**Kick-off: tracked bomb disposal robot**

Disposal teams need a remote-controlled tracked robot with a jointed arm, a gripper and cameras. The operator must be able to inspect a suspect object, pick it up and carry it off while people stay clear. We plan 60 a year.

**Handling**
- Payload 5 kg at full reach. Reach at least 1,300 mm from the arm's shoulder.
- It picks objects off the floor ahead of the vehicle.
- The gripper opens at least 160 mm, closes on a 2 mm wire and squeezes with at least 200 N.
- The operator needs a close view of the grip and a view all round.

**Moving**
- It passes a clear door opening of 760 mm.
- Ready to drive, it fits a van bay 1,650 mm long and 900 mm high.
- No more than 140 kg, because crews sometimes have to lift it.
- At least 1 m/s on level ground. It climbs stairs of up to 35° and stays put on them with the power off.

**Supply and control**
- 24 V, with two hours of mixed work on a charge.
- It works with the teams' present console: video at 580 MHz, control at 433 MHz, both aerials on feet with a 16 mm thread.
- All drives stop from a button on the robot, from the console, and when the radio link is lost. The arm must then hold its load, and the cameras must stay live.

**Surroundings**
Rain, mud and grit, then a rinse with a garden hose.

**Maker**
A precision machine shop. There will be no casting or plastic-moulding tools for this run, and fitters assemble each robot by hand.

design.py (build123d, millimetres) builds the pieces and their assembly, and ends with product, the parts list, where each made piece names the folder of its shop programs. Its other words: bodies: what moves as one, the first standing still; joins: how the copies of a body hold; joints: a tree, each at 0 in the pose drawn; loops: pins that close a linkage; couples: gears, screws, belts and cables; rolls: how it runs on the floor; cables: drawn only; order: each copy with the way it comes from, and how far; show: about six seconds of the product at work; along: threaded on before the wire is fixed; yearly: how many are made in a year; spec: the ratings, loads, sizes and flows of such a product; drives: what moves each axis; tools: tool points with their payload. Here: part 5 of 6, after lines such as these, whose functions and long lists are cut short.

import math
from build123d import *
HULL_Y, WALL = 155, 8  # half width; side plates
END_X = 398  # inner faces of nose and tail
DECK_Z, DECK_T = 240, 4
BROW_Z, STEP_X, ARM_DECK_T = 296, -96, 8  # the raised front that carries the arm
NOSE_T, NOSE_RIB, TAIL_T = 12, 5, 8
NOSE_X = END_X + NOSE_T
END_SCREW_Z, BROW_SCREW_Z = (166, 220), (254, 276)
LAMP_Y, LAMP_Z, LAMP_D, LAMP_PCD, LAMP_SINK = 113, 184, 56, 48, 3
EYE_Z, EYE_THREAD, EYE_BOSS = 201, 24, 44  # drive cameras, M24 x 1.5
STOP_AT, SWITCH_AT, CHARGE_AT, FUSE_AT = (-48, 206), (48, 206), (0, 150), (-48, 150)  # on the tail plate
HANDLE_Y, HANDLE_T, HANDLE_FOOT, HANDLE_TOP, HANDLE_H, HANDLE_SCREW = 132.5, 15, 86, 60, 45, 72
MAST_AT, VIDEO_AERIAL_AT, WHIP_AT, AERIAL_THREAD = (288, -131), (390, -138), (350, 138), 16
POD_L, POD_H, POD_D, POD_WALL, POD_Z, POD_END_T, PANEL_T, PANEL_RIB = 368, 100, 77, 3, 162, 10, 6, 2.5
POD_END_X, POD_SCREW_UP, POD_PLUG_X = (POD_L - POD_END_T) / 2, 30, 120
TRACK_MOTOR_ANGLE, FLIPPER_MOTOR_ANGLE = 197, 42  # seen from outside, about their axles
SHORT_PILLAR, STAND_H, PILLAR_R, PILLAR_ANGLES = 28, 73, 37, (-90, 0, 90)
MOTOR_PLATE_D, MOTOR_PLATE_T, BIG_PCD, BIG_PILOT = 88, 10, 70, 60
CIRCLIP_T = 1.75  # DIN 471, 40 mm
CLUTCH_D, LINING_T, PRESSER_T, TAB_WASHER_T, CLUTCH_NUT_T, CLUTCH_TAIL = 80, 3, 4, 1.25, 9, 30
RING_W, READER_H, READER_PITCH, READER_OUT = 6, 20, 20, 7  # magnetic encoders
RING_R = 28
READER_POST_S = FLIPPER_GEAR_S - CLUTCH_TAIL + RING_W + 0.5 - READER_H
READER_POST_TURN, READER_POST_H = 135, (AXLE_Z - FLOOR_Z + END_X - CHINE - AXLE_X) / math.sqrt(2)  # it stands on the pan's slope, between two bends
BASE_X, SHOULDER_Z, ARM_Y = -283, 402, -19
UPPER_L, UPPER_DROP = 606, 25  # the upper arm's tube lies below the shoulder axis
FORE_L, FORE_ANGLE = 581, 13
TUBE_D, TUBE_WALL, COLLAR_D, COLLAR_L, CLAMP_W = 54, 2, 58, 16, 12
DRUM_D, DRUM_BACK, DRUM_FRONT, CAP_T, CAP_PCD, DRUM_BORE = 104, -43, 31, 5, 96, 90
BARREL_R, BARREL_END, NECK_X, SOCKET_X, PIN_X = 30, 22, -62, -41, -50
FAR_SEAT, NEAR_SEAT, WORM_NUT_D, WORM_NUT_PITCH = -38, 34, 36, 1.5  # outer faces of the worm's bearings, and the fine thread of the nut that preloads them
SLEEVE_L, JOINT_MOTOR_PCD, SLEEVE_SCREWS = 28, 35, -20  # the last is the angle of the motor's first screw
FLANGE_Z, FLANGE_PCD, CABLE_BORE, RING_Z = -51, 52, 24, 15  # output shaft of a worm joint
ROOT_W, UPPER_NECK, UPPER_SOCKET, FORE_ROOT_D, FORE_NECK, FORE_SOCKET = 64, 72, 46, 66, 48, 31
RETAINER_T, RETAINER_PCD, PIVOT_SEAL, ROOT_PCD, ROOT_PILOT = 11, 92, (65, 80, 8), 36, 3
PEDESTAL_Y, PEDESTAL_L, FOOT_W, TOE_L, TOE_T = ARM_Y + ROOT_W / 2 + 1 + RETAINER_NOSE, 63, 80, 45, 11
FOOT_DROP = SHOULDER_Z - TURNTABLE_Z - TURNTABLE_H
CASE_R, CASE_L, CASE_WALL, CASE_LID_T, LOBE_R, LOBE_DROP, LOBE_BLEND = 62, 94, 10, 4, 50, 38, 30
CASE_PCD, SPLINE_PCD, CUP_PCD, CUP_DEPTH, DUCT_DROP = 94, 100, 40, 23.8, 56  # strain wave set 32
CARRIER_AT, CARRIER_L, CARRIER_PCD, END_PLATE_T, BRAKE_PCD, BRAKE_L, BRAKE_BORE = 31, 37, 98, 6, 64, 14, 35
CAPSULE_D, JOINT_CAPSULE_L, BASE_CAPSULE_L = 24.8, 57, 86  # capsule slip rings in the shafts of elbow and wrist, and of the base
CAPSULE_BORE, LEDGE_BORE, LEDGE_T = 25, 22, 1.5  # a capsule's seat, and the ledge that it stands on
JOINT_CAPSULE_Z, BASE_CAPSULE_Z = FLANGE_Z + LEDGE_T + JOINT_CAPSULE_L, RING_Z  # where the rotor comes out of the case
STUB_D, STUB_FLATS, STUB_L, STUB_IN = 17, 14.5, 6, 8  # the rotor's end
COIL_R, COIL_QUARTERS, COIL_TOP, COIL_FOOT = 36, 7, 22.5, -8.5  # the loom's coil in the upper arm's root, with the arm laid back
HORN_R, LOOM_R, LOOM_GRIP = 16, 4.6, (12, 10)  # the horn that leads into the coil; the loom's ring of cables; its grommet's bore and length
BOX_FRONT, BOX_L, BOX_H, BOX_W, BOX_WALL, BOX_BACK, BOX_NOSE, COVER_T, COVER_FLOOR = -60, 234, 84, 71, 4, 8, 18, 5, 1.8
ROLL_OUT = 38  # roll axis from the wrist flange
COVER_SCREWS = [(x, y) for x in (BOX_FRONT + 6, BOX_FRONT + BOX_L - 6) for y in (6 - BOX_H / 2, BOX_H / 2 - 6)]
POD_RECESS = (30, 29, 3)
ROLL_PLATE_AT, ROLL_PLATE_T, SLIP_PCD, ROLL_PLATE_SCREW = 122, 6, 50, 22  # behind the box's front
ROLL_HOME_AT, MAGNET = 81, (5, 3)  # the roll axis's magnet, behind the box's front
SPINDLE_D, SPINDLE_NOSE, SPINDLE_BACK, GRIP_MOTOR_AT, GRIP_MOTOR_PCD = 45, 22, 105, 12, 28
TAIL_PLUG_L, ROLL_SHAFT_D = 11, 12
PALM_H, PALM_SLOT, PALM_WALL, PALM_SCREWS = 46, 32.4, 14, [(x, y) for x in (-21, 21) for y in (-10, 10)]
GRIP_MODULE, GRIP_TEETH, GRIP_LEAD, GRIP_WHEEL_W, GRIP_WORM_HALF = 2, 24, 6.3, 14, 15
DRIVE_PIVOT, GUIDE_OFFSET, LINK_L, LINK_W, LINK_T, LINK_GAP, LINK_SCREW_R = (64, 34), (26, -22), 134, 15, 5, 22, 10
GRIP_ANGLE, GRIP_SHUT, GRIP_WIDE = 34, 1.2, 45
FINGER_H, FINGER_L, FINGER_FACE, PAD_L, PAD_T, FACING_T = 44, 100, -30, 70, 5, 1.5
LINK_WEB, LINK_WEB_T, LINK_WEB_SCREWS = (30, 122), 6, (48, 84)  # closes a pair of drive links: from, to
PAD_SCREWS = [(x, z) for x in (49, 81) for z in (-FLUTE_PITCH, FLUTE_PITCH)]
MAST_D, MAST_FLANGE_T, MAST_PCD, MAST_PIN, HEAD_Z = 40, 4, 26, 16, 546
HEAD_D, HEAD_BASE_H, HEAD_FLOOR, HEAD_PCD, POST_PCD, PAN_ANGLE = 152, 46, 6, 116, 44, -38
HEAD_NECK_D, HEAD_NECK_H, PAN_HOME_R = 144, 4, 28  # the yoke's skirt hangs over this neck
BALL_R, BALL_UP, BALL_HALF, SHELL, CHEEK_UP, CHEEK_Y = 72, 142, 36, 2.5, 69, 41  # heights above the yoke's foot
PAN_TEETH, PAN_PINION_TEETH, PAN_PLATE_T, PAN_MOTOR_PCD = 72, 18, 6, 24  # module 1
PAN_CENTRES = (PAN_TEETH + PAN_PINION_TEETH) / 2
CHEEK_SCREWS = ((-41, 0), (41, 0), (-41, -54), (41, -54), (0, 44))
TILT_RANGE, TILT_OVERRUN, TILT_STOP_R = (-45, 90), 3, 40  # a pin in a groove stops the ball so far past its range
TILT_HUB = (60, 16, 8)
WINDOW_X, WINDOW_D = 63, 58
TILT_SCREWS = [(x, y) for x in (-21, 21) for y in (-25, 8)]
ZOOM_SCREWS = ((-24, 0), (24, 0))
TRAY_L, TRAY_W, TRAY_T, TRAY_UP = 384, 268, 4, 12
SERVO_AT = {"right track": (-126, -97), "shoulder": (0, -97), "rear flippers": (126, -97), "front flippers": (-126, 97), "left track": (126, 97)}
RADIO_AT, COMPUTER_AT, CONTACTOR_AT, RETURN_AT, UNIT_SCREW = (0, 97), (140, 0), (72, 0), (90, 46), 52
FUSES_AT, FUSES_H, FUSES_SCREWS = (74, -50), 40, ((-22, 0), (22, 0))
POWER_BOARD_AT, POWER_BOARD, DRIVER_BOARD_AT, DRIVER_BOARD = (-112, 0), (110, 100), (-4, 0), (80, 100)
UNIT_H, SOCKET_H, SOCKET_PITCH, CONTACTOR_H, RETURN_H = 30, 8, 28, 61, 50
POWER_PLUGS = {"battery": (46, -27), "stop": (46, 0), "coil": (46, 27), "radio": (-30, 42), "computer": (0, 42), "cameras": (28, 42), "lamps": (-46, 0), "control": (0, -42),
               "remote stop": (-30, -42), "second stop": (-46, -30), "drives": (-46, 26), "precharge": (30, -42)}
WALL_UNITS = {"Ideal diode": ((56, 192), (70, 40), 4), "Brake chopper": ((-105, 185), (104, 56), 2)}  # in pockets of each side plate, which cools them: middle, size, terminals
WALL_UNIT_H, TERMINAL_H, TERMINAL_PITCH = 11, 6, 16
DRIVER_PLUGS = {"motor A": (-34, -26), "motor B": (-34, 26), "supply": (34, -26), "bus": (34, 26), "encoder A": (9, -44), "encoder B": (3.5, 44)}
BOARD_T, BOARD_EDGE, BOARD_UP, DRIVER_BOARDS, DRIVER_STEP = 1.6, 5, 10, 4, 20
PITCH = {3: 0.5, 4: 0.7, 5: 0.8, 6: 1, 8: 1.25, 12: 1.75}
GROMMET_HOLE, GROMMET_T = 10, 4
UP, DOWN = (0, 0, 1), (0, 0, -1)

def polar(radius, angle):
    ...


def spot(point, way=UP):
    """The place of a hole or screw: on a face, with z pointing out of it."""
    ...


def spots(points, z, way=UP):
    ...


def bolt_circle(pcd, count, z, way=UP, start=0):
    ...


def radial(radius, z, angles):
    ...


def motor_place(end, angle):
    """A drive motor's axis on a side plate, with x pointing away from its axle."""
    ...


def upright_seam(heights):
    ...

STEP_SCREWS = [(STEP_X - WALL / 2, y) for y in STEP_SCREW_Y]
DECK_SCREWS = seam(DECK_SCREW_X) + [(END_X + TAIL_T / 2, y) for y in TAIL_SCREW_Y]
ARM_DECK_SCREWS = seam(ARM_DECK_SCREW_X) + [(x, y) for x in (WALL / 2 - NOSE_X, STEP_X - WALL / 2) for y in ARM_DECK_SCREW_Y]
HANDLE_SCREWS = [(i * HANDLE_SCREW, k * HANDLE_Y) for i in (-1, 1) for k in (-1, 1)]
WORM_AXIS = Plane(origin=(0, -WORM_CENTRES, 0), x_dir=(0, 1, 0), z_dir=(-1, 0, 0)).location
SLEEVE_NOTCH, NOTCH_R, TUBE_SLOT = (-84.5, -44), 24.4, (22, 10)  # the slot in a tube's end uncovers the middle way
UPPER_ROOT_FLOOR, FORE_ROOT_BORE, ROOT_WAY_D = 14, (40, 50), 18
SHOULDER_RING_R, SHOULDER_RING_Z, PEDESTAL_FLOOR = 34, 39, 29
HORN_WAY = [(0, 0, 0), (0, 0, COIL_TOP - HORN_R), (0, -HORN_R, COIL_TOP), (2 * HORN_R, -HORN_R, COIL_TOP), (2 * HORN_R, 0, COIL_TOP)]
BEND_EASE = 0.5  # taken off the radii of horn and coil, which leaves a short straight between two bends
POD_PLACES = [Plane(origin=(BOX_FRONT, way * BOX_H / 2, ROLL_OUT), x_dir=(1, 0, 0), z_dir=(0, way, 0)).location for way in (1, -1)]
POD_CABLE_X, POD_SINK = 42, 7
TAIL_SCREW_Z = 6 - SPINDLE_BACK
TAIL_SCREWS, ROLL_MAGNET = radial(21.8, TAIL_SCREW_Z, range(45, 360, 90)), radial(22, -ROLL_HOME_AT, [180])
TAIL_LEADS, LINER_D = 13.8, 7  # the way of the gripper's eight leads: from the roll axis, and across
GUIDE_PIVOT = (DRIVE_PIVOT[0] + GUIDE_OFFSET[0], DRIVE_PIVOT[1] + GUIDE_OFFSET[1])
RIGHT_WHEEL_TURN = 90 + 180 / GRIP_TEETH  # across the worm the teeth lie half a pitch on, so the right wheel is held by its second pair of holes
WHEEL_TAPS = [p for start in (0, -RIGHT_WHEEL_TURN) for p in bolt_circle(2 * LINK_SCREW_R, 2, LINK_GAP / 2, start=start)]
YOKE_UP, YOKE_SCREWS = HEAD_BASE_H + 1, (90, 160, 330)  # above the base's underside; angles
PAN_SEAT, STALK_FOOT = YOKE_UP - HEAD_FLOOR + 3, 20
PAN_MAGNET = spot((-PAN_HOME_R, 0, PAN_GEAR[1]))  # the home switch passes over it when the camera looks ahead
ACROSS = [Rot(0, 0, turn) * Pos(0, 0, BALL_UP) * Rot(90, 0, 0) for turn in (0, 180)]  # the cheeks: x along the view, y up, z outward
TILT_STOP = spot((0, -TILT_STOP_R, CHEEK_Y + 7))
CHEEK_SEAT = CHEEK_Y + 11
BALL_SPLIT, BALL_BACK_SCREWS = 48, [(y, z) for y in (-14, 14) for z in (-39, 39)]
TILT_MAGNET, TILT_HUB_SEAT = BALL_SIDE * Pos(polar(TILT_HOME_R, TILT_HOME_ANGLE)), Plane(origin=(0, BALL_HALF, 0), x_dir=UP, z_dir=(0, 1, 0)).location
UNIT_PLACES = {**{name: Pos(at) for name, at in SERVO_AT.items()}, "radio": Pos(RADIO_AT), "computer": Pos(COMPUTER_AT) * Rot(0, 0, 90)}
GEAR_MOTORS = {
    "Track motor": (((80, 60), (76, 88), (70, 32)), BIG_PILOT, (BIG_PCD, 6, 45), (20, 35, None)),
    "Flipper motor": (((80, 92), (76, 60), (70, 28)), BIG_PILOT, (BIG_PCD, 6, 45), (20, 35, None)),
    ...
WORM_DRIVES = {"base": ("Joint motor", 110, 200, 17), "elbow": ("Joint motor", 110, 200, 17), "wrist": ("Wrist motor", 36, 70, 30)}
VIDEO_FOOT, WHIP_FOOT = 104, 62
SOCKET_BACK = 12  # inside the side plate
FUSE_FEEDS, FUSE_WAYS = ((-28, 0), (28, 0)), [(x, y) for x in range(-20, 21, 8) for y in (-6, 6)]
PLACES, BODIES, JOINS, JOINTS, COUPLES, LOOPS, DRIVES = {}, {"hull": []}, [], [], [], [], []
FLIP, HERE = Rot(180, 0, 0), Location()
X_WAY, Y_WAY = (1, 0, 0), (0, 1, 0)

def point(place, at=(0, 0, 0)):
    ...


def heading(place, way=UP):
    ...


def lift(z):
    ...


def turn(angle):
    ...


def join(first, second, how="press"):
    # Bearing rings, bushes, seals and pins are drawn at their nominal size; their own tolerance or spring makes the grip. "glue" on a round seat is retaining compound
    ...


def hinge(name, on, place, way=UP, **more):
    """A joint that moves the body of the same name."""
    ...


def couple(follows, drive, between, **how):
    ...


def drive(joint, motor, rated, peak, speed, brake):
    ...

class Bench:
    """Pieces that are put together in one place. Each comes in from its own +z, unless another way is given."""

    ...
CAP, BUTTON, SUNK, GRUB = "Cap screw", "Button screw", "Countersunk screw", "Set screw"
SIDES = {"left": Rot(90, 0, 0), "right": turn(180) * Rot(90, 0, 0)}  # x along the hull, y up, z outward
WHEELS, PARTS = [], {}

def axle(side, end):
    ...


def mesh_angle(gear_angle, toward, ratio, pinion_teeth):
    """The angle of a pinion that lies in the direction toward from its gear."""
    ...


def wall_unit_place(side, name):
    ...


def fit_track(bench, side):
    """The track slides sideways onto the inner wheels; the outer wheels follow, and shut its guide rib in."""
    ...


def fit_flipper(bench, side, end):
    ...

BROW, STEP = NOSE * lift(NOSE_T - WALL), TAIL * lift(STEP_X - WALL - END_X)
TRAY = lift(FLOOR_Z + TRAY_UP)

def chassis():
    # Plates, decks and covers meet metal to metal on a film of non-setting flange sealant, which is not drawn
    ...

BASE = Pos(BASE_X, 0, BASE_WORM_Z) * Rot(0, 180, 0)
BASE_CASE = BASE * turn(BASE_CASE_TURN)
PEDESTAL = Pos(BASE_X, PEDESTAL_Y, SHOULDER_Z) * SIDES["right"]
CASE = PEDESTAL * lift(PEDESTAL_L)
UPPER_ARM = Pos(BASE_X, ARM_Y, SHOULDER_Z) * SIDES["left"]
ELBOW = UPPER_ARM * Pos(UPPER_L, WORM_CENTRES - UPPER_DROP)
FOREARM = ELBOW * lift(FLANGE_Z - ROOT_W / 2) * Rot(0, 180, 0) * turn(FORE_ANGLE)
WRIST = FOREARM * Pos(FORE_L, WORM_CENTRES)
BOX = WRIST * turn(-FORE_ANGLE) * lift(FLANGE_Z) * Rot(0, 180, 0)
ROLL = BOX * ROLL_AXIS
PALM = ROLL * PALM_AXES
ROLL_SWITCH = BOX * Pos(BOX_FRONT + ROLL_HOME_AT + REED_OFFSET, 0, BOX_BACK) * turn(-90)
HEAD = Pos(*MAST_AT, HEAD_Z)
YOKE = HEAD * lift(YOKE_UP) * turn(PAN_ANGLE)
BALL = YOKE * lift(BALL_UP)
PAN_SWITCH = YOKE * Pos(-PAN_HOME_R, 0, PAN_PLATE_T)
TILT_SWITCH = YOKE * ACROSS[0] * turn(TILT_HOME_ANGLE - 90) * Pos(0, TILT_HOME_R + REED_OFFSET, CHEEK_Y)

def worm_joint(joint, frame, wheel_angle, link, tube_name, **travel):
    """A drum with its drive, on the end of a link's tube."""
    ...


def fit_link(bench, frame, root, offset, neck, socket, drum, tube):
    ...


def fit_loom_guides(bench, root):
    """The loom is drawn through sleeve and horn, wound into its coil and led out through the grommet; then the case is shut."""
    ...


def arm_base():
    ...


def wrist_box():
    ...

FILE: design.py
def fit_finger(bench, side, palm, worm):
    frame, which = PALM * (HERE if side == "left" else FLIP), f"{side} finger"
    driven, guide = "grip" if side == "left" else "right drive link", f"{side} guide link"
    root, wheel_angle = frame * Pos(DRIVE_PIVOT) * turn(GRIP_ANGLE), 0 if side == "left" else RIGHT_WHEEL_TURN
    knuckle, guide_root = root * Pos(LINK_L, 0) * turn(-GRIP_ANGLE), frame * Pos(GUIDE_PIVOT) * turn(GRIP_ANGLE)

    crank = Bench(f"{side} drive link", driven)
    wheel = crank.put("Gripper wheel", root * turn(wheel_angle))
    spacer = crank.put("Link spacer", root * Pos(LINK_L, 0, -LINK_GAP / 2))
    for face in (HERE, FLIP):
        crank.put("Drive link", root * face * lift(LINK_GAP / 2), travel=20)
        crank.screws(SUNK, 4, 12, root * face, bolt_circle(2 * LINK_SCREW_R, 2, LINK_GAP / 2 + LINK_T))
        if face is HERE:
            crank.put("Link web", root * Rot(90, 0, 0), travel=30)
        crank.screws(BUTTON, 3, 12, root * face, spots([(x, 0) for x in LINK_WEB_SCREWS], LINK_GAP / 2 + LINK_T))
    rocker = Bench(f"{side} guide link", guide)
    rocker.several("Link spacer", guide_root, [Pos(x, 0, -LINK_GAP / 2) for x in (0, LINK_L)])
    spacers = BODIES[guide][:]
    for face in (HERE, FLIP):
        plate = rocker.put("Guide link", guide_root * face * lift(LINK_GAP / 2), travel=20)
        for each in spacers:
            join(each, plate, "glue")
    join(spacer, BODIES[driven][2], "glue")
    finger = Bench(which, which)
    bone = finger.put("Finger", knuckle)
    pad = knuckle * Plane(origin=(0, FINGER_FACE, 0), x_dir=X_WAY, z_dir=(0, -1, 0)).location
    backing = finger.put("Finger pad", pad, travel=20)
    finger.screws(SUNK, 3, 12, pad, spots(PAD_SCREWS, PAD_T))
    join(finger.put("Pad facing", pad * lift(PAD_T), travel=20), backing, "glue")

    bench.take(rocker, guide_root, X_WAY, 60)
    bench.take(crank, frame, Y_WAY, 60)
    bench.take(finger, root, X_WAY, 60)
    for name, place, owner, body in (("Dowel 8x50", root, palm, "wrist roll"), ("Dowel 6x50", guide_root, palm, "wrist roll"), ("Dowel 6x50", knuckle, bone, which),
                                     ("Dowel 6x50", knuckle * Pos(GUIDE_OFFSET), bone, which)):
        join(bench.put(name, place * lift(-25), body=body), owner)
    hinge(driven, "wrist roll", root, **({"range": [GRIP_SHUT - GRIP_ANGLE, GRIP_WIDE - GRIP_ANGLE]} if side == "left" else {}))
    hinge(which, driven, knuckle)
    hinge(guide, "wrist roll", guide_root)
    LOOPS.append({"between": [which, guide], "at": point(knuckle * Pos(GUIDE_OFFSET)), "axis": heading(knuckle)})
    if side == "left":
        couple("grip worm", "grip", (worm, wheel), ratio=GRIP_TEETH)
    else:
        couple(driven, "grip worm", (wheel, worm), ratio=1 / GRIP_TEETH)


def gripper():
    bench, phase = Bench("gripper", "wrist roll"), (GRIP_ANGLE - 270) * GRIP_TEETH
    axis = PALM * Plane(origin=(DRIVE_PIVOT[0], 0, 0), x_dir=Y_WAY, z_dir=(-1, 0, 0)).location
    spindle = bench.put("Roll spindle", ROLL)
    join(bench.put("Magnet", ROLL * ROLL_MAGNET[0] * lift(-MAGNET[1]), travel=20), spindle, "glue")
    drive("grip", bench.motor("Gripper motor", ROLL * lift(GRIP_MOTOR_AT), -phase, "grip worm", DOWN, 140), 61, 70, 10.2, True)  # 228 N at each finger
    bench.screws(SUNK, 3, 10, ROLL, bolt_circle(GRIP_MOTOR_PCD, 4, GRIP_MOTOR_AT + 5), travel=30)
    tail = bench.put("Spindle tail", ROLL, DOWN, 20)
    join(tail, PARTS["roll slip ring"], "glue")
    join(bench.put("Lead liner", ROLL * Pos(0, TAIL_LEADS, -SPINDLE_BACK), DOWN, 30), tail, "glue")
    join(tail, spindle, "glue")
    bench.screws(SUNK, 4, 10, ROLL, TAIL_SCREWS)
    for _, inner in PARTS["roll bearings"]:
        join(inner, spindle)

    screw, seat = Bench("gripper worm", "grip worm"), axis * lift(DRIVE_PIVOT[0] - SPINDLE_NOSE)
    worm = screw.put("Gripper worm", axis * turn(phase))
    outer, inner = screw.bearing("QJ202", seat * lift(-11), "wrist roll", "grip worm", UP, 20)
    screw.put("Circlip 15", seat, travel=10)
    hand = Bench("palm", "wrist roll")
    palm = hand.put("Palm", PALM)
    hand.take(screw, axis, UP, 60)
    join(inner, worm)
    join(outer, palm)
    bench.put("Thrust ring", ROLL * lift(GRIP_MOTOR_AT + 5), travel=25)
    bench.take(hand, ROLL, UP, 25)
    bench.screws(SUNK, 4, 20, PALM, [spot((SPINDLE_NOSE + PALM_WALL, y, z), X_WAY) for y, z in PALM_SCREWS], travel=80)
    hinge("wrist roll", "wrist", ROLL * lift(-7))
    hinge("grip worm", "wrist roll", axis)
    for side in SIDES:
        fit_finger(bench, side, palm, worm)
    return bench


def arm():
    bench = arm_base()
    bench.body = "shoulder"
    hub = Bench("upper arm root", "shoulder")
    root = hub.put("Upper arm root", UPPER_ARM)
    join(hub.put("Pivot sleeve", UPPER_ARM * lift(-ROOT_W / 2) * FLIP, travel=20), root, "glue")
    bench.take(hub, UPPER_ARM, UP, 30)
    bench.screws(CAP, 6, 40, UPPER_ARM, bolt_circle(ROOT_PCD, 6, UPPER_ROOT_FLOOR - ROOT_W / 2), travel=100)
    fit_loom_guides(bench, root)
    bench.put("Joint cap", UPPER_ARM * lift(ROOT_W / 2), travel=20)
    bench.screws(SUNK, 3, 10, UPPER_ARM, bolt_circle(CAP_PCD, 4, ROOT_W / 2 + CAP_T))
    fit_link(bench, UPPER_ARM, root, -UPPER_DROP, UPPER_NECK, UPPER_SOCKET, *worm_joint("elbow", ELBOW, 180 - FORE_ANGLE, "shoulder", "Upper arm tube", range=[-175, 3]))

    bench.body = "elbow"
    root = bench.put("Forearm root", FOREARM, travel=30)
    bench.screws(CAP, 5, 60, FOREARM, bolt_circle(FLANGE_PCD, 6, ROOT_W / 2 - 10.5, start=30), travel=75)
    fit_link(bench, FOREARM, root, 0, FORE_NECK, FORE_SOCKET, *worm_joint("wrist", WRIST, -FORE_ANGLE, "elbow", "Forearm tube", range=[-90, 90], after={"elbow": -60}))

    bench.body = "wrist"
    bench.take(wrist_box(), BOX, UP, 30)
    bench.screws(SUNK, 5, 14, BOX, bolt_circle(FLANGE_PCD, 6, BOX_BACK, start=30), travel=90)
    bench.take(gripper(), ROLL, UP, 130)
    bench.put("Circlip 45", ROLL * lift(-14 - CIRCLIP_T), [(0, 0, -14), (60, 0, 0)], body="wrist roll")
    bench.screws(GRUB, 5, 8, ROLL, radial(ROLL_SHAFT_D / 2 + 1.5 + 8, TAIL_SCREW_Z, [0]), "wrist roll", 40)
    bench.put("Wrist cover", BOX * Pos(BOX_FRONT + BOX_L / 2, 0, BOX_W), travel=20)
    bench.screws(SUNK, 3, 10, BOX, spots(COVER_SCREWS, BOX_W + COVER_T))
    return bench


def camera_ball():
    bench = Bench("camera ball", "tilt")
    ball = bench.put("Camera ball", BALL)
    join(bench.put("Camera window", BALL * spot((-WINDOW_X, 0, 0), (-1, 0, 0)), travel=10), ball, "glue")
    bench.put("Zoom block", BALL, X_WAY, 120)
    join(bench.put("Tilt hub", BALL * TILT_HUB_SEAT, travel=20), ball, "glue")
    bench.screws(SUNK, 3, 16, BALL, [spot((x, BALL_HALF, z), Y_WAY) for x, z in ZOOM_SCREWS])
    join(bench.put("Magnet", BALL * TILT_MAGNET * lift(-MAGNET[1]), travel=10), ball, "glue")
    bench.put("Ball gasket", BALL * Plane.YZ.offset(BALL_SPLIT).location, travel=10)
    bench.put("Ball back", BALL, X_WAY, 20)
    bench.several("Tapping screw", BALL, [spot((BALL_SPLIT + 5, y, z), X_WAY) for y, z in BALL_BACK_SCREWS], travel=30)
    return bench, ball


def mast():
    bench, foot, top = Bench("mast", "hull"), Pos(*MAST_AT, DECK_Z + DECK_T), HEAD * Rot(0, 180, 0)
    bench.put("Mast tube", foot * lift(MAST_FLANGE_T))
    for name, end in (("Mast foot", foot), ("Head flange", top)):
        join(bench.put(name, end, DOWN, 40), "Mast tube-1", "glue")
        bench.screws(BUTTON, 4, 8, end, radial(MAST_D / 2, MAST_FLANGE_T + MAST_PIN, [90]))
    cup = Bench("camera base", "hull")
    cup.put("Camera base", HEAD)
    post = cup.put("Pan post", HEAD * lift(HEAD_FLOOR))
    join(cup.put("Magnet", HEAD * lift(HEAD_FLOOR) * PAN_MAGNET * lift(-MAGNET[1]), travel=30), post, "glue")
    cup.screws(SUNK, 5, 14, HEAD, bolt_circle(POST_PCD, 4, 0, DOWN, start=45))
    bench.take(cup, HEAD, UP, 20)
    bench.screws(CAP, 5, 10, top, bolt_circle(HEAD_PCD, 4, MAST_FLANGE_T, start=-15))

    table, pan_motor = Bench("pan plate", "pan"), YOKE * Pos(PAN_CENTRES, 0, PAN_PLATE_T) * FLIP
    phase = mesh_angle(-PAN_ANGLE, 0, PAN_TEETH / PAN_PINION_TEETH, PAN_PINION_TEETH)
    plate = table.put("Pan plate", YOKE)
    join(table.put("Home switch", PAN_SWITCH, travel=20), plate, "glue")
    outer, inner = table.bearing("3805", YOKE * lift(3), "pan", "hull", UP, 20)
    motor = table.motor("Pan motor", pan_motor, -phase, "pan pinion")
    table.screws(SUNK, 3, 10, YOKE * Pos(PAN_CENTRES, 0), bolt_circle(PAN_MOTOR_PCD, 2, 0, DOWN, start=90))
    pinion = table.put("Pan pinion", YOKE * Pos(PAN_CENTRES, 0, -13) * turn(phase), DOWN, 20, "pan pinion")
    join(outer, plate, "glue")
    join(inner, post)
    join(pinion, motor[1], "glue")
    bench.take(table, YOKE, UP, 40)
    bench.put("Circlip 25", YOKE * lift(13), travel=10)
    slip = YOKE * lift(17)
    capsule, rotor = bench.unit([("Pan slip ring stator", slip, "hull"), ("Pan slip ring rotor", slip, "pan")], UP, 30)
    join(capsule, post, "glue")
    hinge("pan", "hull", YOKE * lift(8))
    hinge("pan pinion", "pan", YOKE * Pos(PAN_CENTRES, 0))
    couple("pan pinion", "pan", (pinion, post), ratio=PAN_TEETH / PAN_PINION_TEETH)
    drive("pan", motor, 2.2, 4, 45, False)

    head, (near, far) = Bench("camera yoke", "pan"), [YOKE * cheek for cheek in ACROSS]
    yoke = head.put("Camera yoke", YOKE)
    join(rotor, yoke, "glue")
    for place in spots(TILT_SCREWS, CHEEK_Y):
        join(head.put("Insert M3", far * place, travel=10), yoke)
    inside, ball = camera_ball()
    head.take(inside, BALL, UP, 160)
    tilt = head.unit([("Tilt motor case", far * lift(CHEEK_Y), "pan"), ("Tilt motor shaft", far * lift(CHEEK_Y) * turn(90), "tilt")], UP, 30)
    head.screws(GRUB, 4, 5, BALL * TILT_HUB_SEAT, radial(7.5, -TILT_HUB[2] / 2, [0]), "tilt", 70)
    join(head.put("Dowel 4x14", near * TILT_STOP * lift(-14), travel=24), yoke, "glue")
    join(head.put("Home switch", TILT_SWITCH, travel=20), yoke, "glue")
    join(head.put("Tilt bush", near * lift(CHEEK_Y), travel=15), yoke, "glue")
    trunnion = head.put("Tilt trunnion", near * lift(BALL_HALF), travel=20, body="tilt")
    join(trunnion, ball, "glue")
    join(head.put("Trunnion liner", near * lift(BALL_HALF - 5), travel=20, body="tilt"), trunnion, "glue")
    head.screws(BUTTON, 3, 6, far, spots(TILT_SCREWS, CHEEK_Y + 2.5), travel=35)
    for way, cheek in zip((0, 180), (near, far)):
        head.put("Camera cheek", YOKE * turn(way), (0, -1, 0), 40)
        head.several("Tapping screw", cheek, spots(CHEEK_SCREWS, CHEEK_SEAT), travel=30)
    bench.take(head, YOKE, UP, 70)
    bench.screws(BUTTON, 3, 10, YOKE, radial(HEAD_D / 2 - 1.5, PAN_PLATE_T / 2, YOKE_SCREWS), "pan")
    hinge("tilt", "pan", BALL, Y_WAY, range=list(TILT_RANGE))
    drive("tilt", tilt, 1, 2, 48, True)  # held by the gear motor's worm, not by a brake
    return bench


def rear_deck():
    bench, top = Bench("rear deck", "hull"), lift(DECK_Z + DECK_T)
    bench.put("Rear deck", lift(DECK_Z))
    bench.put("Step plate", STEP, Y_WAY, 20)
    bench.screws(BUTTON, 4, 12, HERE, spots(STEP_SCREWS, DECK_Z, DOWN))
    bench.several("Handle", top, [Pos(0, side * HANDLE_Y) * SIDES["left"] for side in (-1, 1)], Y_WAY, 20)
    bench.screws(CAP, 6, 12, HERE, spots(HANDLE_SCREWS, DECK_Z, DOWN))
    doubler = Pos(*MAST_AT, DECK_Z - GROMMET_T)
    join(bench.put("Mast doubler", doubler, DOWN, 20), "Rear deck-1", "glue")
    join(bench.put("Grommet", doubler * FLIP, travel=20), "Mast doubler-1", "snap")
    bench.take(mast(), top, UP, 30)
    bench.screws(CAP, 5, 20, doubler, bolt_circle(MAST_PCD, 4, 0, DOWN, start=45))
    return bench


def robot():
    bench = chassis()
    bench.take(rear_deck(), HERE, [(4, 0, 0), (0, 0, 80)])
    bench.screws(BUTTON, 4, 16, STEP, spots(upright_seam(BROW_SCREW_Z), WALL))
    bench.screws(BUTTON, 4, 12, HERE, spots(DECK_SCREWS, DECK_Z + DECK_T), travel=100)
    for name, at, foot in (("Video aerial", VIDEO_AERIAL_AT, VIDEO_FOOT), ("Whip", WHIP_AT, WHIP_FOOT)):
        place = Pos(*at, DECK_Z + DECK_T)
        bench.unit([(f"{name} foot", place, "hull"), (f"{name} rod", place * lift(foot), "hull")], UP, 20)
    bench.take(arm(), HERE, UP, 80)
    bench.screws(BUTTON, 4, 16, HERE, spots(ARM_DECK_SCREWS, BROW_Z + ARM_DECK_T), travel=190)
    for side in SIDES:
        fit_track(bench, side)
        for end in (-1, 1):
            fit_flipper(bench, side, end)
    return bench.steps


ORDER = robot()


# ================================================================ cables
CABLES = []  # a sheathed cable is drawn once for all its cores, and without the slack and the ties that it has in the hull


def cable(d, *legs):
    """Legs are (body, frame, corner, corner, ...). Each corner is bent to a radius of three diameters, or to one that follows its x, y and z."""
    corners = [(body, Vector(point(frame, at[:3]))) for body, frame, *ats in legs for at in ats]
    radii = [at[3] if len(at) > 3 else 3.05 * d for _, _, *ats in legs for at in ats]
    ways = [(b - a).normalized() for (_, a), (_, b) in zip(corners, corners[1:])]
    through = [(*corners[0], ways[0])]
    for (body, at), radius, into, out in zip(corners[1:], radii[1:], ways, ways[1:]):
        back = radius * math.tan(math.radians(into.get_angle(out)) / 2)
        through += [(body, at - into * back, into), (body, at + out * back, out)] if back > 0.05 else [(body, at, out)]
    through.append((*corners[-1], ways[-1]))
    CABLES.append({"d": d, "finish": "black rubber", "through": [[body, [round(v, 2) for v in at], [round(v, 4) for v in way]] for body, at, way in through]})


def in_hull(*corners):
    return "hull", HERE, *corners


def rise(at, height):
    return at, (at[0], at[1], height)


def drop(at, height):
    return rise(at, height)[::-1]


def unit_socket(name, k):
    return point(TRAY * UNIT_PLACES[name], (k * SOCKET_PITCH, 0, TRAY_T + UNIT_H + SOCKET_H))


def power_plug(name):
    return point(TRAY * Pos(POWER_BOARD_AT), (*POWER_PLUGS[name], TRAY_T + BOARD_UP + BOARD_T))


def from_driver(board, name, height):
    """Out of the side of the stack of driver boards, and up."""
    x, y, z = point(TRAY * Pos(DRIVER_BOARD_AT), (*DRIVER_PLUGS[name], TRAY_T + BOARD_UP + BOARD_T + (board - 1) * (DRIVER_STEP + BOARD_T) + 3))
    across, along = DRIVER_PLUGS[name]
    out = (x + math.copysign(14 + 4 * (DRIVER_BOARDS - board), across), y) if abs(across) > abs(along) else (x, y + math.copysign(12, along))
    return (x, y, z), (*out, z), (*out, height)


BATTERY_STUD, BUS_STUD = [point(TRAY * Pos(CONTACTOR_AT), (x, 0, TRAY_T + CONTACTOR_H)) for x in (-10, 10)]
RETURN_STUD = point(TRAY * Pos(RETURN_AT), (0, 0, TRAY_T + RETURN_H))
FEED_STUDS, FUSED = [[point(TRAY * Pos(FUSES_AT), (*at, TRAY_T + FUSES_H)) for at in ats] for ats in (FUSE_FEEDS, FUSE_WAYS)]
LOW_LANE, LANE, HIGH_LANE, BROW_LANE = 182, 200, 214, 252  # heights at which the looms cross the hull


def from_wall(side, name, terminal, out):
    """From a terminal of a unit on a side plate, so far into the hull."""
    x, top = (terminal - (WALL_UNITS[name][2] - 1) / 2) * TERMINAL_PITCH, -WALL_UNIT_H - TERMINAL_H
    return [point(wall_unit_place(side, name), (x, 0, z)) for z in (top, top - out)]


def supply_cables():
    for side, way in (("left", -1), ("right", 1)):
        x, y, z = point(SIDES[side], (POD_PLUG_X, POD_Z, HULL_Y - WALL - SOCKET_BACK))
        cable(6.5, in_hull((x + 4 * way, y, z), (x + 4 * way, y - 22 * way, z), *from_wall(side, "Ideal diode", 3, 22)[::-1]))
        cable(6.5, in_hull((x - 4 * way, y, z), (x - 4 * way, way * 100, z), *drop(RETURN_STUD, z)))
        for name, k, d, terminal in (("Ideal diode", 2, 6.5, BATTERY_STUD), ("Ideal diode", 0, 2.5, RETURN_STUD), ("Brake chopper", 0, 4.5, FUSED[1]), ("Brake chopper", 1, 4.5, RETURN_STUD)):
            lead = from_wall(side, name, k, 24)
            cable(d, in_hull(*lead, *drop(terminal, lead[0][2])))
    for terminal, feed in zip((BATTERY_STUD, BUS_STUD), FEED_STUDS):
        cable(6.5, in_hull(*rise(terminal, LOW_LANE - 10), *drop(feed, LOW_LANE - 10)))
    for name, fuse in zip(SERVO_AT, FUSED[6:]):
        x, y, z = unit_socket(name, 0)
        for pole, terminal in ((-3, fuse), (3, RETURN_STUD)):
            cable(4.5, in_hull(*rise(terminal, LOW_LANE), *drop((x + pole, y, z), LOW_LANE)))
    for board, fuse in zip(range(1, DRIVER_BOARDS + 1), FUSED[2:]):
        for terminal in (fuse, RETURN_STUD):
            cable(2.5, in_hull(*from_driver(board, "supply", LOW_LANE - 6), *drop(terminal, LOW_LANE - 6)))
        for terminal in (unit_socket("computer", 0), power_plug("drives")):
            cable(2.5, in_hull(*from_driver(board, "bus", LOW_LANE - 6), *drop(terminal, LOW_LANE - 6)))
    for name, k in (("right track", 1), ("shoulder", 1), ("rear flippers", -1), ("front flippers", 1), ("left track", -1), ("radio", 1)):
        cable(2.5, in_hull(*rise(unit_socket("computer", 0), LOW_LANE + 7), *drop(unit_socket(name, k), LOW_LANE + 7)))
        if name in SERVO_AT:
            cable(3, in_hull(*rise(power_plug("drives"), LOW_LANE + 7), *drop(unit_socket(name, k), LOW_LANE + 7)))
    cable(2.5, in_hull(*rise(power_plug("precharge"), LANE), *drop(FUSED[-1], LANE)))
    for terminal in (FUSED[0], RETURN_STUD):
        cable(2.5, in_hull(*rise(terminal, LANE), *drop(power_plug("battery"), LANE)))
    cable(3.5, in_hull(*rise(power_plug("coil"), LANE), *drop((CONTACTOR_AT[0], 12, BUS_STUD[2] - 9), LANE)))
    for plug, unit, k in (("radio", "radio", -1), ("remote stop", "radio", -1), ("computer", "computer", 1), ("cameras", "computer", 1), ("control", "computer", -1)):
        cable(3, in_hull(*rise(power_plug(plug), LANE - 6), *drop(unit_socket(unit, k), LANE - 6)))


def drive_cables():
    for name, side, end, k in (("left track", "left", 1, 1), ("right track", "right", 1, -1), ("front flippers", "left", -1, -1), ("rear flippers", "right", -1, 1)):
        angle, post, motor = (TRACK_MOTOR_ANGLE, SHORT_PILLAR, "Track motor") if end > 0 else (FLIPPER_MOTOR_ANGLE, STAND_H, "Flipper motor")
        drums = GEAR_MOTORS[motor][0]
        x, y, z = point(SIDES[side] * motor_place(end, angle), (0, 0, HULL_Y - WALL - post - MOTOR_PLATE_T - sum(length for _, length in drums) + 14))
        radius, socket = drums[-1][0] / 2, unit_socket(name, k)
        if end > 0:
            run, climb = polar(radius, 45)
            cable(7, in_hull(*rise(socket, z + 2 * climb), (x - 2 * k * run, y, z + 2 * climb), (x - k * run, y, z + climb)))
        else:
            cable(7, in_hull(*rise(socket, z), (x - k * radius, y, z)))

def nose_and_tail_cables():
    video, wall = unit_socket("computer", -1), -END_X
    for side in (-1, 1):
        y = side * LAMP_Y
        cable(3, in_hull((wall, y, LAMP_Z), (wall + 12, y, LAMP_Z), (wall + 12, y, BROW_LANE), (-205, y, BROW_LANE), *drop(power_plug("lamps"), LANE)))
    back_to_computer = ((-180, 95, BROW_LANE), (-120, 70, HIGH_LANE), *drop(video, HIGH_LANE))
    cable(3, in_hull((-NOSE_X + 28, 0, EYE_Z), (-366, 0, EYE_Z), (-366, 0, BROW_LANE), (-366, 95, BROW_LANE), *back_to_computer))
    cable(2.5, in_hull((-NOSE_X + 6, 0, 232), (-376, 0, 232), (-376, 0, BROW_LANE), (-376, 95, BROW_LANE), *back_to_computer))
    reader_y, over_motor = READER_POST_S + READER_H / 2, ((300, -58, 234), (225, -58, 234))
    front, back = [("hull", axle(side, -1) * turn(READER_POST_TURN), *[(x, RING_R + READER_OUT, reader_y) for x in (15, 30)]) for side in SIDES]
    cable(2.5, front, in_hull((-372, -reader_y, BROW_LANE), (-372, 95, BROW_LANE), *back_to_computer))
    cable(2.5, back, in_hull((355, reader_y, 185), (355, reader_y, 234), *over_motor, *drop(video, HIGH_LANE)))
    rear = END_X + TAIL_T

    def from_tail(y, z, depth):
        return (rear - depth, y, z), (347, y, z), (347, y, 234), *over_motor, (190, -58, HIGH_LANE)

    for at, depth, to in ((STOP_AT, 42, power_plug("stop")), (STOP_AT, 42, power_plug("second stop")), (SWITCH_AT, 42, power_plug("stop")), ((0, EYE_Z), 28, video), (CHARGE_AT, 42, RETURN_STUD)):
        cable(3, in_hull(*from_tail(*at, depth), *drop(to, HIGH_LANE)))
    for side in SIDES:
        cable(3, in_hull(*from_tail(*FUSE_AT, 42), *from_wall(side, "Ideal diode", 1, 24)[::-1]))
    cable(3, in_hull((rear - 42, *CHARGE_AT), (349, *CHARGE_AT), (349, *FUSE_AT), (rear - 42, *FUSE_AT)))
    foot = DECK_Z + DECK_T - 12
    cable(3, in_hull(*rise((*VIDEO_AERIAL_AT, foot), HIGH_LANE), (190, VIDEO_AERIAL_AT[1], HIGH_LANE), *drop(unit_socket("radio", 0), HIGH_LANE)))
    cable(3, in_hull(*rise((*WHIP_AT, foot), 220), (WHIP_AT[0], -58, 220), *over_motor, (190, -58, HIGH_LANE), *drop(unit_socket("radio", 0), HIGH_LANE)))


MAST_LOOM, ARM_LOOM = (0, MAST_AT[1], HIGH_LANE), (-150, 132, HIGH_LANE + 4)  # where leads from several plugs go on in one sheath


def branch_leads():
    x, y, z = base_motor_plug()
    for board, plug in ((1, "encoder B"), (2, "motor B"), (2, "encoder B")):
        cable(2.5, in_hull(*from_driver(board, plug, HIGH_LANE), MAST_LOOM))
    cable(2.5, in_hull(*from_driver(1, "encoder A", LOW_LANE), (x, y, HIGH_LANE), (x, y, z)))
    for loom in (MAST_LOOM, ARM_LOOM):
        cable(2.5, in_hull(*rise(power_plug("cameras"), HIGH_LANE), loom))
    cable(3, in_hull(*rise(unit_socket("computer", -1), HIGH_LANE), MAST_LOOM))


def mast_cables():
    cable(5.5, in_hull(*from_driver(1, "motor B", HIGH_LANE), MAST_LOOM, (*MAST_AT, HIGH_LANE)), ("hull", YOKE, (0, 0, -22)))
    near, far = [YOKE * cheek for cheek in ACROSS]
    stalk, low = STALK_FOOT + 16, CHEEK_UP - BALL_UP

    def from_rotor(side):
        return "pan", YOKE, (0, 0, STALK_FOOT + 7), (0, 0, stalk), (0, side * 16, stalk)

    cable(2.5, from_rotor(1), ("pan", YOKE, (PAN_CENTRES, 30, stalk + 14), (PAN_CENTRES, 13.5, stalk + 14)))
    cable(2.5, from_rotor(1), ("pan", YOKE, (-PAN_HOME_R, 24, stalk)), ("pan", PAN_SWITCH, (0, 24, 1.5), (0, 8, 1.5)))
    for pole in (18, 22):
        cable(1.5, from_rotor(1), ("pan", far, (-24, low - 30, CHEEK_Y + 10), (-24, low + pole, CHEEK_Y + 10), (-12.2, low + pole, CHEEK_Y + 11)))
    cable(2.5, from_rotor(-1), ("pan", near, (-24, low - 30, CHEEK_Y + 10), (-24, -40, CHEEK_Y + 10), (0, 0, CHEEK_Y + 17)), ("tilt", near, (0, 0, 25)))
    cable(2.5, from_rotor(-1), ("pan", near, (-21.4, low - 30, CHEEK_Y + 10), (-21.4, -44, CHEEK_Y + 10), (24, -12, CHEEK_Y + 2)), ("pan", TILT_SWITCH, (13, -6, 1.5), (4, -6, 1.5)))


# Each arm cable's diameter, its place on the rotor of the base's slip ring, its lane and height under the pedestal, and its place in the shoulder's sleeve, which they fill to 52%.
ARM_WAYS = {"shoulder": (6, (3.6, -4.3), (10.6, 4.5), None), "encoder": (2.5, (-3, -5.8), (-10.6, 6.6), None),
            "elbow power": (4.2, (5.6, 1), (5.2, 6.6), (0, 2)), "elbow signal": (3.5, (3.6, 4.2), (5.4, 2.6), (5.2, -0.6)),
            "wrist power": (3.5, (1.6, 1), (1.2, 6.6), (1.8, 5.4)), "wrist signal": (3.5, (0, 4.2), (1.8, 2.6), (3.8, 2.6)),
            "roll power": (3.5, (-1, -2.4), (-2.4, 6.6), (-1.8, 5.4)), "roll signal": (3.5, (-3.6, 4.2), (-1.8, 2.6), (1.8, -1.4)),
            "grip power": (3.5, (-4.6, -2.4), (-6, 6.6), (-3.8, 2.6)), "grip signal": (3.5, (-2, 1), (-5.4, 2.6), (-1.8, -1.4)),
            "video": (3.5, (-5.6, 1), (-9, 2.6), (-5.2, -0.6))}
# Through a drum: its radius and angle about the worm, where it turns toward the wheel, its angle in the bay, and its place behind the slip ring, on one side of the root's pin.
DRUM_WAYS = {"wrist power": ((22.8, -38.5), 20, 234, (-5.3, 4.9)), "roll power": ((22.8, -47.5), 19, 241, (-3.6, -4.9)), "roll signal": ((23.5, -60), 24, 227, (1.8, 4.9)),
             "grip power": ((20.7, -66), 13, 262, (0, -4.9)), "wrist signal": ((24.3, -69), 28, 220, (-1.8, 4.9)), "grip signal": ((22.8, -82.5), 20, 248, (5.3, 4.9)),
             "video": ((22.8, -91.5), 16, 255, (3.6, -4.9))}
# In the shoulder's coil these lie round the elbow's power pair. All nine are fine-stranded PUR cables for constant flexing, down to a radius of five diameters.
LOOM_RING = ("wrist signal", "wrist power", "roll power", "grip power", "video", "grip signal", "roll signal", "elbow signal")


def under_base(name):
    """Round the flipper motor, and up to the rotor of the base's slip ring."""
    x, y = ARM_WAYS[name][1]
    side, high = ARM_LOOM[1] + y, ARM_LOOM[2]
    return in_hull((ARM_LOOM[0], side, high), (-318 + x, side, high), (-318 + x, y, HIGH_LANE - 8), (BASE_X - 2 + x, y, 238), point(BASE, (-x, y, BASE_CAPSULE_Z + STUB_L)))


def to_base(name, start):
    cable(ARM_WAYS[name][0], in_hull(*start), under_base(name))


def from_base(name):
    """Out of the side of the slip ring's case, and along under the pedestal's toe."""
    lane, up = ARM_WAYS[name][2]
    floor, start = up - FOOT_DROP, math.sqrt(CAPSULE_D ** 2 / 4 - lane ** 2) - PEDESTAL_Y
    return "base", PEDESTAL, (-lane, floor, start), (-lane, floor, PEDESTAL_FLOOR + 4), (-lane, up - DUCT_DROP - 8, PEDESTAL_L - 6)


def in_coil(name):
    """One cable's corners through the horn, round the coil and out into the tube. The coil winds up as the arm rises."""
    fall = (COIL_TOP - COIL_FOOT) / (COIL_QUARTERS - 1)
    coil = [(*polar(math.sqrt(2) * COIL_R, 45 + 90 * k), COIL_TOP - k * fall) for k in range(1, COIL_QUARTERS)]
    middle = [Vector(at) for at in (*HORN_WAY[:-1], (2 * HORN_R, COIL_R, COIL_TOP), *coil, (UPPER_NECK, -COIL_R, COIL_FOOT))]
    radii = [HORN_R] * len(HORN_WAY[1:-1]) + [2 * HORN_R] + [COIL_R] * len(coil)
    ways = [(b - a).normalized() for a, b in zip(middle, middle[1:])]
    aside = Vector(polar(LOOM_R, 360 * (LOOM_RING.index(name) + 0.5) / len(LOOM_RING))) if name in LOOM_RING else Vector()
    corners = []
    for at, radius, into, out in zip(middle[1:], radii, ways, ways[1:]):
        mitre, inward = aside.dot(out) / (1 + into.dot(out)), (out - into * into.dot(out)).normalized()
        corners.append((*(at + aside - into * mitre), radius - BEND_EASE - aside.dot(inward)))
        aside -= (into + out) * mitre
    return *corners, tuple(middle[-1] + aside)


def through_shoulder(name):
    _, _, (lane, up), (x, y) = ARM_WAYS[name]
    back, coil, half = CASE_L - 2.2, in_coil(name), COIL_QUARTERS // 2 + 1
    return (from_base(name), ("base", CASE, (-lane, up - DUCT_DROP - 8, back), (-x, y, back)),
            ("base", UPPER_ARM, *coil[:-half]), ("shoulder", UPPER_ARM, *coil[-half:]))


def motor_end(joint):
    return SLEEVE_L - SOCKET_X + sum(length for _, length in GEAR_MOTORS[WORM_DRIVES[joint][0]][0])


def through_drum(name, frame, link, joint):
    """Beside the motor and the worm, over the wheel, and down to the rotor of the slip ring."""
    (in_way, turn_at, angle, (x, y)), k = DRUM_WAYS[name], list(DRUM_WAYS).index(name) - len(DRUM_WAYS) // 2
    middle, row = sum(SLEEVE_NOTCH) / 2, math.copysign(1.8, y)
    beside, inside = polar(TUBE_D / 2 - TUBE_WALL - 2, middle - 9 * k), polar(*in_way)
    return ((link, frame * WORM_AXIS, (*beside, motor_end(joint) + 25), (*beside, SLEEVE_L - SOCKET_X - 3), (*inside, 2 - SOCKET_X), (*inside, turn_at)),
            (link, frame, (*polar(RING_R + 3, angle), RING_Z + RING_W + 2.5), (x, row, DRUM_FRONT - 4 + row), (x, row, JOINT_CAPSULE_Z + STUB_L)))


def to_elbow(name, start):
    to_base(name, start)
    cable(ARM_WAYS[name][0], *through_shoulder(name), *through_drum(name, ELBOW, "shoulder", "elbow"))


def from_elbow(name):
    x, y = DRUM_WAYS[name][-1]
    return "elbow", FOREARM, (-x, y, -ROOT_W / 2 - LEDGE_T), (-x, y, x), (FORE_NECK, y, x)


def base_motor_plug():
    return point(BASE_CASE * WORM_AXIS, (0, -17, motor_end("base") - 14))


VIDEO_FORK = (-22, 0, BOX_BACK + 4)  # in the wrist box, where the two cameras' leads part


def arm_cables():
    x, y, z = base_motor_plug()
    cable(4, in_hull(*from_driver(1, "motor A", LOW_LANE), (x, y, HIGH_LANE), (x, y, z)))
    bus = rise(unit_socket("computer", 1), HIGH_LANE)
    cable(2.5, in_hull(*bus), under_base("encoder")[:-2], ("hull", BASE_CASE, (13, 2, 37), (10, 10, 26), (10, RING_R + 0.5, 26)))
    to_base("encoder", bus)
    cable(2.5, from_base("encoder")[:-1], ("base", PEDESTAL, (10, -56, PEDESTAL_FLOOR + 12), (10, -SHOULDER_RING_R - 13.5, PEDESTAL_FLOOR + 12)))
    to_base("shoulder", rise(unit_socket("shoulder", -1), HIGH_LANE + 4))
    cable(6, from_base("shoulder"), ("base", CASE, (-10, -DUCT_DROP - 4, 20), (0, -78, 55), (0, -78, CASE_L - 4), (0, -40, CASE_L - 4), (0, -40, CARRIER_AT + 33.5)))

    # Each motor has a power pair (2 x 0.75 mm2 to the elbow, 2 x 0.5 beyond) and a signal cable of 6 x 0.14 for its encoder and its brake or home switch.
    # With the video cable, nine pass the shoulder, seven the elbow and five the wrist.
    # A slip ring's own leads are drawn as the cables that they join, without the keyed plugs in the hull, the shoulder's lobe, the tubes and the wrist box
    low, slip, cap = BOX_BACK + 4, BOX_FRONT + ROLL_PLATE_AT - 10, BOX_FRONT + BOX_L - 10
    to_roll_motor = (slip + 30, -34, low + 4), (cap, -29, ROLL_OUT), (cap, -15, ROLL_OUT)

    def to_wrist_box(name, start, *ends):
        x, y = DRUM_WAYS[name][-1]
        to_elbow(name, start)
        cable(ARM_WAYS[name][0], from_elbow(name), *through_drum(name, WRIST, "elbow", "wrist"))
        cable(ARM_WAYS[name][0], ("wrist", BOX, (-x, y, -LEDGE_T), (-x, y, low), *ends))

    for kind, plug, side in (("power", "motor", -2), ("signal", "encoder", 2)):
        elbow, wrist = f"elbow {kind}", f"wrist {kind}"
        to_base(elbow, from_driver(2, f"{plug} A", HIGH_LANE))
        cable(ARM_WAYS[elbow][0], *through_shoulder(elbow), ("shoulder", ELBOW * WORM_AXIS, (2 * side, 0, motor_end("elbow") + 40), (2 * side, 0, motor_end("elbow"))))
        to_elbow(wrist, from_driver(3, f"{plug} A", HIGH_LANE))
        cable(ARM_WAYS[wrist][0], from_elbow(wrist), ("elbow", WRIST * WORM_AXIS, (2 * side, 0, motor_end("wrist") + 40), (2 * side, 0, motor_end("wrist"))))
        to_wrist_box(f"roll {kind}", from_driver(3, f"{plug} B", HIGH_LANE), (side, -34, low), *to_roll_motor)
        to_wrist_box(f"grip {kind}", from_driver(4, f"{plug} A", HIGH_LANE), (4 + side, 35, low), (slip + side, 35, ROLL_OUT - 12), (slip + side, 20, ROLL_OUT - 9))
    to_wrist_box("video", rise(unit_socket("computer", -1), HIGH_LANE), VIDEO_FORK)
    for frame, link in ((ELBOW, "shoulder"), (WRIST, "elbow")):
        cable(2.5, (link, frame, (0, -12, DRUM_FRONT - 4), (0, RING_R + 0.5, DRUM_FRONT - 4)))
    for pod, way in zip(POD_PLACES, (1, -1)):
        cable(2.5, ("wrist", BOX, VIDEO_FORK, (BOX_FRONT + POD_CABLE_X - 12, way * 27, low), (BOX_FRONT + POD_CABLE_X, way * 27, low + 12)),
              ("wrist", BOX * pod, (POD_CABLE_X, 0, -15), (POD_CABLE_X, 0, 16), (POD_RECESS[2] + 28, 0, 16)))
    cable(2.5, ("wrist", ROLL_SWITCH, (0, 8, 1.5), (0, 17, 1.5), (34, 17, 5)), ("wrist", BOX, *to_roll_motor))
    motor_back = GRIP_MOTOR_AT - sum(length for _, length in GEAR_MOTORS["Gripper motor"][0])
    for x, y in [(0, 0), *(polar(1.8, 360 * k / 7) for k in range(7))]:  # the slip ring's leads: two for the gripper's motor, two for its brake, four for its encoder
        cable(1.5, ("wrist roll", ROLL, (x, TAIL_LEADS + y - 0.3, -SPINDLE_BACK - 1), (x, TAIL_LEADS + y - 0.3, motor_back)))


for loom in (supply_cables, drive_cables, nose_and_tail_cables, branch_leads, mast_cables, arm_cables):
    loom()


# ================================================================ the list of pieces
BLACK = "black anodised"


def made(material, finish, *names, **more):
    return {name: {"folder": name.lower().replace(" ", "_"), "material": material, "finish": finish, **more} for name in names}


def thread(male, d, start, end, pitch=None):
    return {"male": male, "d": d, "pitch": pitch or PITCH[d], "from": start, "to": end}


def taps(places, m, depth):
    return [thread(False, m, point(p), point(p, (0, 0, -depth))) for p in places]


def stud(d, start, end, pitch=None):
    return [thread(True, d, [0, 0, start], [0, 0, end], pitch)]


def bore_thread(d, start, end, pitch=None):
    return [thread(False, d, [0, 0, start], [0, 0, end], pitch)]


def bought(what, finish, material=None, grams=None, threads=None):
    entry = {"bought": what, "finish": finish, "material": material, "grams": grams, "threads": threads}
    return {key: value for key, value in entry.items() if value}


def gear_motor(name, what, grams):
    pcd, m, start = GEAR_MOTORS[name][2]
    return {f"{name} case": bought(what, "black paint", "steel", grams, taps(bolt_circle(pcd, 4, 0, start=start), m, 2.2 * m)),
            f"{name} shaft": bought(what, "steel", "steel")}


def pair(what, finish, material, **grams):
    return {name.replace("_", " "): bought(what, finish, material, weight) for name, weight in grams.items()}


SCREW_STANDARDS = {CAP: "ISO4762", BUTTON: "ISO7380", SUNK: "ISO10642", GRUB: "ISO4026"}
BRIGHT_SCREWS = ("Button screw M3x10", "Countersunk screw M3x12")
BEARING_NAMES = {"6901": ("BEARING 6901", 11), "6805": ("BEARING 6805", 22), "7202": ("angular contact ball bearing 7202 B, 15 x 35 x 11", 45),
                 "QJ202": ("four-point contact ball bearing QJ 202, 15 x 35 x 11", 62), "3805": ("double row angular contact ball bearing 3805-2RS, 25 x 37 x 10", 34),
                 "6908": ("ball bearing 6908-2RS, 40 x 62 x 12", 112), "6809": ("ball bearing 6809-2RS, 45 x 58 x 7", 40)}  # name, grams
SLEW_NAME, PIVOT_NAME = "crossed roller bearing RU85 UU, sealed, 55 x 120 x 15", "crossed roller bearing 50 x 80 x 13, split outer ring"
TILT_MOTOR = "worm gear motor 24 V 6 W with encoder, self-locking, 8 rpm, 1 N m"
NUT_SEAT = [thread(False, WORM_NUT_D, point(WORM_AXIS, (0, 0, -SOCKET_X)), point(WORM_AXIS, (0, 0, NEAR_SEAT - 1)), WORM_NUT_PITCH)]

PIECES = {
    **made("aluminium 6061-T6", BLACK, "Left side plate", "Right side plate", "Nose plate", "Tail plate", "Brow plate", "Step plate", "Arm deck", "Rear deck", "Handle", "Pod end", "Pod rail",
           "Side panel", "Mast doubler", "Roller guard", "Axle housing", "Wheel hub", "Wheel spacer", "Motor plate", "Motor stand", "Short pillar", "Long pillar", "Reader post",
           "Tip wheel", "Tip sleeve", "Joint cap", "Motor sleeve", "Upper arm tube", "Forearm tube", "Tube clamp", "Upper arm root", "Forearm root",
           "Base gear cover", "Slew shim", "Turntable", "Shoulder pedestal", "Bearing retainer", "Shoulder case", "Shoulder lid", "Motor carrier", "Motor end plate", "Wrist box", "Wrist cover",
           "Roll motor plate", "Thrust ring", "Palm", "Finger", "Link web", "Mast tube", "Mast foot", "Head flange", "Camera base", "Pan post", "Pan plate", "Tilt trunnion", "Electronics tray"),
    **made("aluminium 7075-T6", BLACK, "Tube shaft", "Flipper hub", "Flipper plate", "Base shaft", "Joint shaft", "Shoulder shaft", "Roll spindle", "Drive link", "Guide link",
           "Roller rail", "Roller sleeve", "Track wheel", "Flipper drive wheel", "Flipper outer wheel", "Tilt hub"),
    **made("aluminium 6061-T6", BLACK, "Joint drum", "Base gear case", threads=NUT_SEAT),
    **made("aluminium 5052-H32", BLACK, "Belly pan", "Nose cover"),
    **made("aluminium 6063-T6", BLACK, "Pod channel"),
    **made("aluminium 6061-T6", "#d99a1c anodised", "Lamp bezel"),
    **made("aluminium 6061-T6", "#f2d410 paint", "Finger pad"),
    **made("alloy steel 42CrMo4", "blackened steel", "Track gear", "Clutch hub", "Flipper shaft", "Rotor shaft", "Gripper worm", "Coupling hub", "Spindle tail"),
    **made("case-hardening steel 16MnCr5", "blackened steel", "Flipper gear", "Drive pinion"),
    **made("alloy steel 42CrMo4", "polished steel", "Worm"),
    **made("steel C45", "blackened steel", "Clutch presser"),
    **made("stainless steel 304", "stainless steel", "End washer", "Tip nut", "Link spacer"),
    **made("stainless steel 420", "stainless steel", "Axle sleeve", "Pivot sleeve"),
    **made("steel C45", "blackened steel", "Worm nut", threads=stud(WORM_NUT_D, 0, -SOCKET_X - NEAR_SEAT, WORM_NUT_PITCH)),
    **made("phosphor bronze", "bronze", "Coupling cross"),
    **made("brass C360", "brass", "Pan pinion"),
    **made("acetal (POM)", "black plastic", "Track skid", "Guide rail", "Road roller", "Camera pod"),
    **made("PA12", "black paint", "Camera yoke", "Camera cheek", "Camera ball", "Ball back"),
    **made("PA12", "grey plastic", "Gear guard", "Cable guard", "Cable sleeve", "Cable horn", "Rotor stay"),
    **made("rubber NR", "black rubber", "Main track", "Flipper belt"),
    **made("foam", "black rubber", "Pod gasket", "Ball gasket"),
    **made("rubber NBR", "#f2d410 rubber", "Pad facing"),
    **made("FR4", "green plastic", "Power board", "Driver board"),

    **{name: bought(f"{SCREW_STANDARDS[name.rsplit(' ', 1)[0]]} {name.split()[-1]}", "stainless steel" if name in BRIGHT_SCREWS else "blackened steel")
       for name in PLACES if name.rsplit(" ", 1)[0] in SCREW_STANDARDS},
    **{f"Bearing {size} {part}": bought(what, "steel", "steel", round(share * grams)) for size, (what, grams) in BEARING_NAMES.items() for part, share in (("outer", 0.65), ("inner", 0.35))},
    **{f"Circlip {d}": {**bought(f"shaft circlip DIN 471 {d} x {t}", "blackened steel", "spring steel"), "flexible": True} for d, t in ((15, 1), (25, 1.2), (40, 1.75))},
    "Circlip 45": {**bought("spiral retaining ring without lugs, external, 45 x 1.75", "blackened steel", "spring steel"), "flexible": True},
    **{name: bought(f"parallel key DIN 6885 {'B' if name.startswith('Key 12') else 'A'} {name.split()[1]}", "steel", "steel C45") for name in PLACES if name.startswith("Key")},
    **{name: bought(f"ISO2338 {name.split()[1]}", "steel") for name in PLACES if name.startswith("Dowel")},
    "Worm wheel": bought("throated worm wheel, module 2.5, 33 teeth, aluminium bronze CuAl10Ni, bored 40 with two keyways", "bronze", "bronze"),
    "Gripper wheel": bought("throated worm wheel, module 2, 24 teeth, aluminium bronze CuAl10Ni, bored 8 and tapped", "bronze", "bronze", threads=taps(WHEEL_TAPS, 4, LINK_GAP)),
    **{name: bought("aramid cord fabric, rubber-coated, 1.2 thick, wound to an endless band", "#c8b040 fabric", "fabric", grams) for name, grams in (("Track cord", 135), ("Flipper cord", 52))},
    "Wheel washer": bought("support washer DIN 988 S 40 x 50 x 3", "steel", "steel"),
    "Hub shim": bought("shim ring DIN 988 25 x 35 x 1", "steel", "steel"),
    "Cup shim": bought("diamond-coated friction shim for a strain wave cup of size 32, 0.2 thick", "grey steel", "steel"),
    "Magnet": bought("MAGNET 5x3", "nickel"),
    "Pivot seal": bought("radial shaft seal DIN 3760 AS 65 x 80 x 8, with dust lip", "black rubber", "rubber NBR"),
    "Slew seal": bought("V-ring seal for a 120 mm shaft", "black rubber", "rubber NBR"),
    "Spring pin": bought("slotted spring pin ISO 8752 6 x 60", "blackened steel", "spring steel"),
    "Tapping screw": bought("TAPPING 2.9x13", "stainless steel"),
    "Insert M3": bought("INSERT M3x4", "brass"),
    "Nut M6": bought("ISO4032 M6", "blackened steel"),
    "Roller axle": bought("low head cap screw DIN 7984 M12 x 100, 8.8", "zinc steel", "steel", threads=stud(12, -70, -100)),
    "Roller shim": bought("support washer DIN 988 S 12 x 16 x 2", "steel", "steel"),
    "Axle seal": bought("radial shaft seal DIN 3760 AS 48 x 62 x 8, with dust lip", "black rubber", "rubber NBR"),
    "Shaft O-ring": bought("ORING 25x1.8", "black rubber", "rubber NBR"),
    "Grommet": bought("push-in rubber grommet for a 10 mm hole, 10 x 6, 4 mm panel", "black rubber", "rubber EPDM"),
    "Trunnion liner": bought("silicone tube 10 x 6, 12 long", "grey rubber", "rubber silicone"),
    "Lead liner": bought("silicone tube 7 x 6, 11 long", "grey rubber", "rubber silicone"),
    "Shaft bush": bought("flanged plain bush, PTFE-lined, 25 x 28 x 21.5", "bronze", "bronze"),
    "Tilt bush": bought("flanged plain bush, polymer, 16 x 18 x 5", "grey plastic", "PA6"),
    "Loom grommet": bought("silicone tube 18 x 12, 10 long", "grey rubber", "rubber silicone"),
    "Clutch lining": bought("friction lining for a torque limiter, 80 x 40.4 x 3", "brown plastic", "bakelite"),
    "Disc spring": bought("disc spring DIN 2093 C 80 x 41 x 2.25, free height 5.2, 6400 N as fitted", "blackened steel", "spring steel"),
    "Tab washer": bought("tab washer DIN 5406 MB 8, 40 x 62 x 1.25", "steel", "steel"),
    "Clutch nut": bought("bearing lock nut KM 8, M40 x 1.5", "steel", "steel", threads=bore_thread(40, 0, CLUTCH_NUT_T, 1.5)),
    "Panel nut": bought("panel nut M22 x 1", "nickel", "brass", threads=bore_thread(22, 0, 4, 1)),
    "Tray standoff": bought("hexagon standoff M4 x 12, tapped through", "nickel", "brass", threads=bore_thread(4, 0, TRAY_UP)),
    **{name: bought(f"hexagon standoff M3 x {high}, male and female", "nickel", "brass", threads=stud(3, 0, -6) + bore_thread(3, high, high - 7))
       for name, high in (("Board standoff", BOARD_UP), ("Stack standoff", DRIVER_STEP))},

    **gear_motor("Track motor", "brushless planetary gear motor 24 V 500 W 26 A, 10 to 1, 16 N m, with encoder and spring brake", 2900),
    **gear_motor("Flipper motor", "brushless planetary gear motor 24 V 300 W 16 A, 200 to 1, 100 N m, 6 kN on the shaft, with encoder and spring brake", 3400),
    **gear_motor("Joint motor", "DC planetary gear motor 24 V 90 W 4.5 A, 53 to 1, 6.8 N m, with encoder and spring brake", 760),
    **gear_motor("Wrist motor", "DC planetary gear motor 24 V 50 W 2.7 A, 33 to 1, 2.3 N m, with encoder and spring brake", 520),
    **gear_motor("Roll motor", "DC planetary gear motor 24 V 25 W 1.5 A, 546 to 1, 15 N m, keyed 12 mm shaft, with encoder", 620),
    **gear_motor("Gripper motor", "DC planetary gear motor 24 V 30 W 1.8 A, 159 to 1, 4.9 N m, with encoder and spring brake", 440),
    **gear_motor("Pan motor", "DC planetary gear motor 24 V 4 W 0.4 A, 189 to 1, 0.6 N m, with encoder", 140),
    "Tilt motor case": bought(TILT_MOTOR, "zinc steel", "steel", 155),
    "Tilt motor shaft": bought(TILT_MOTOR, "steel", "steel", 8),
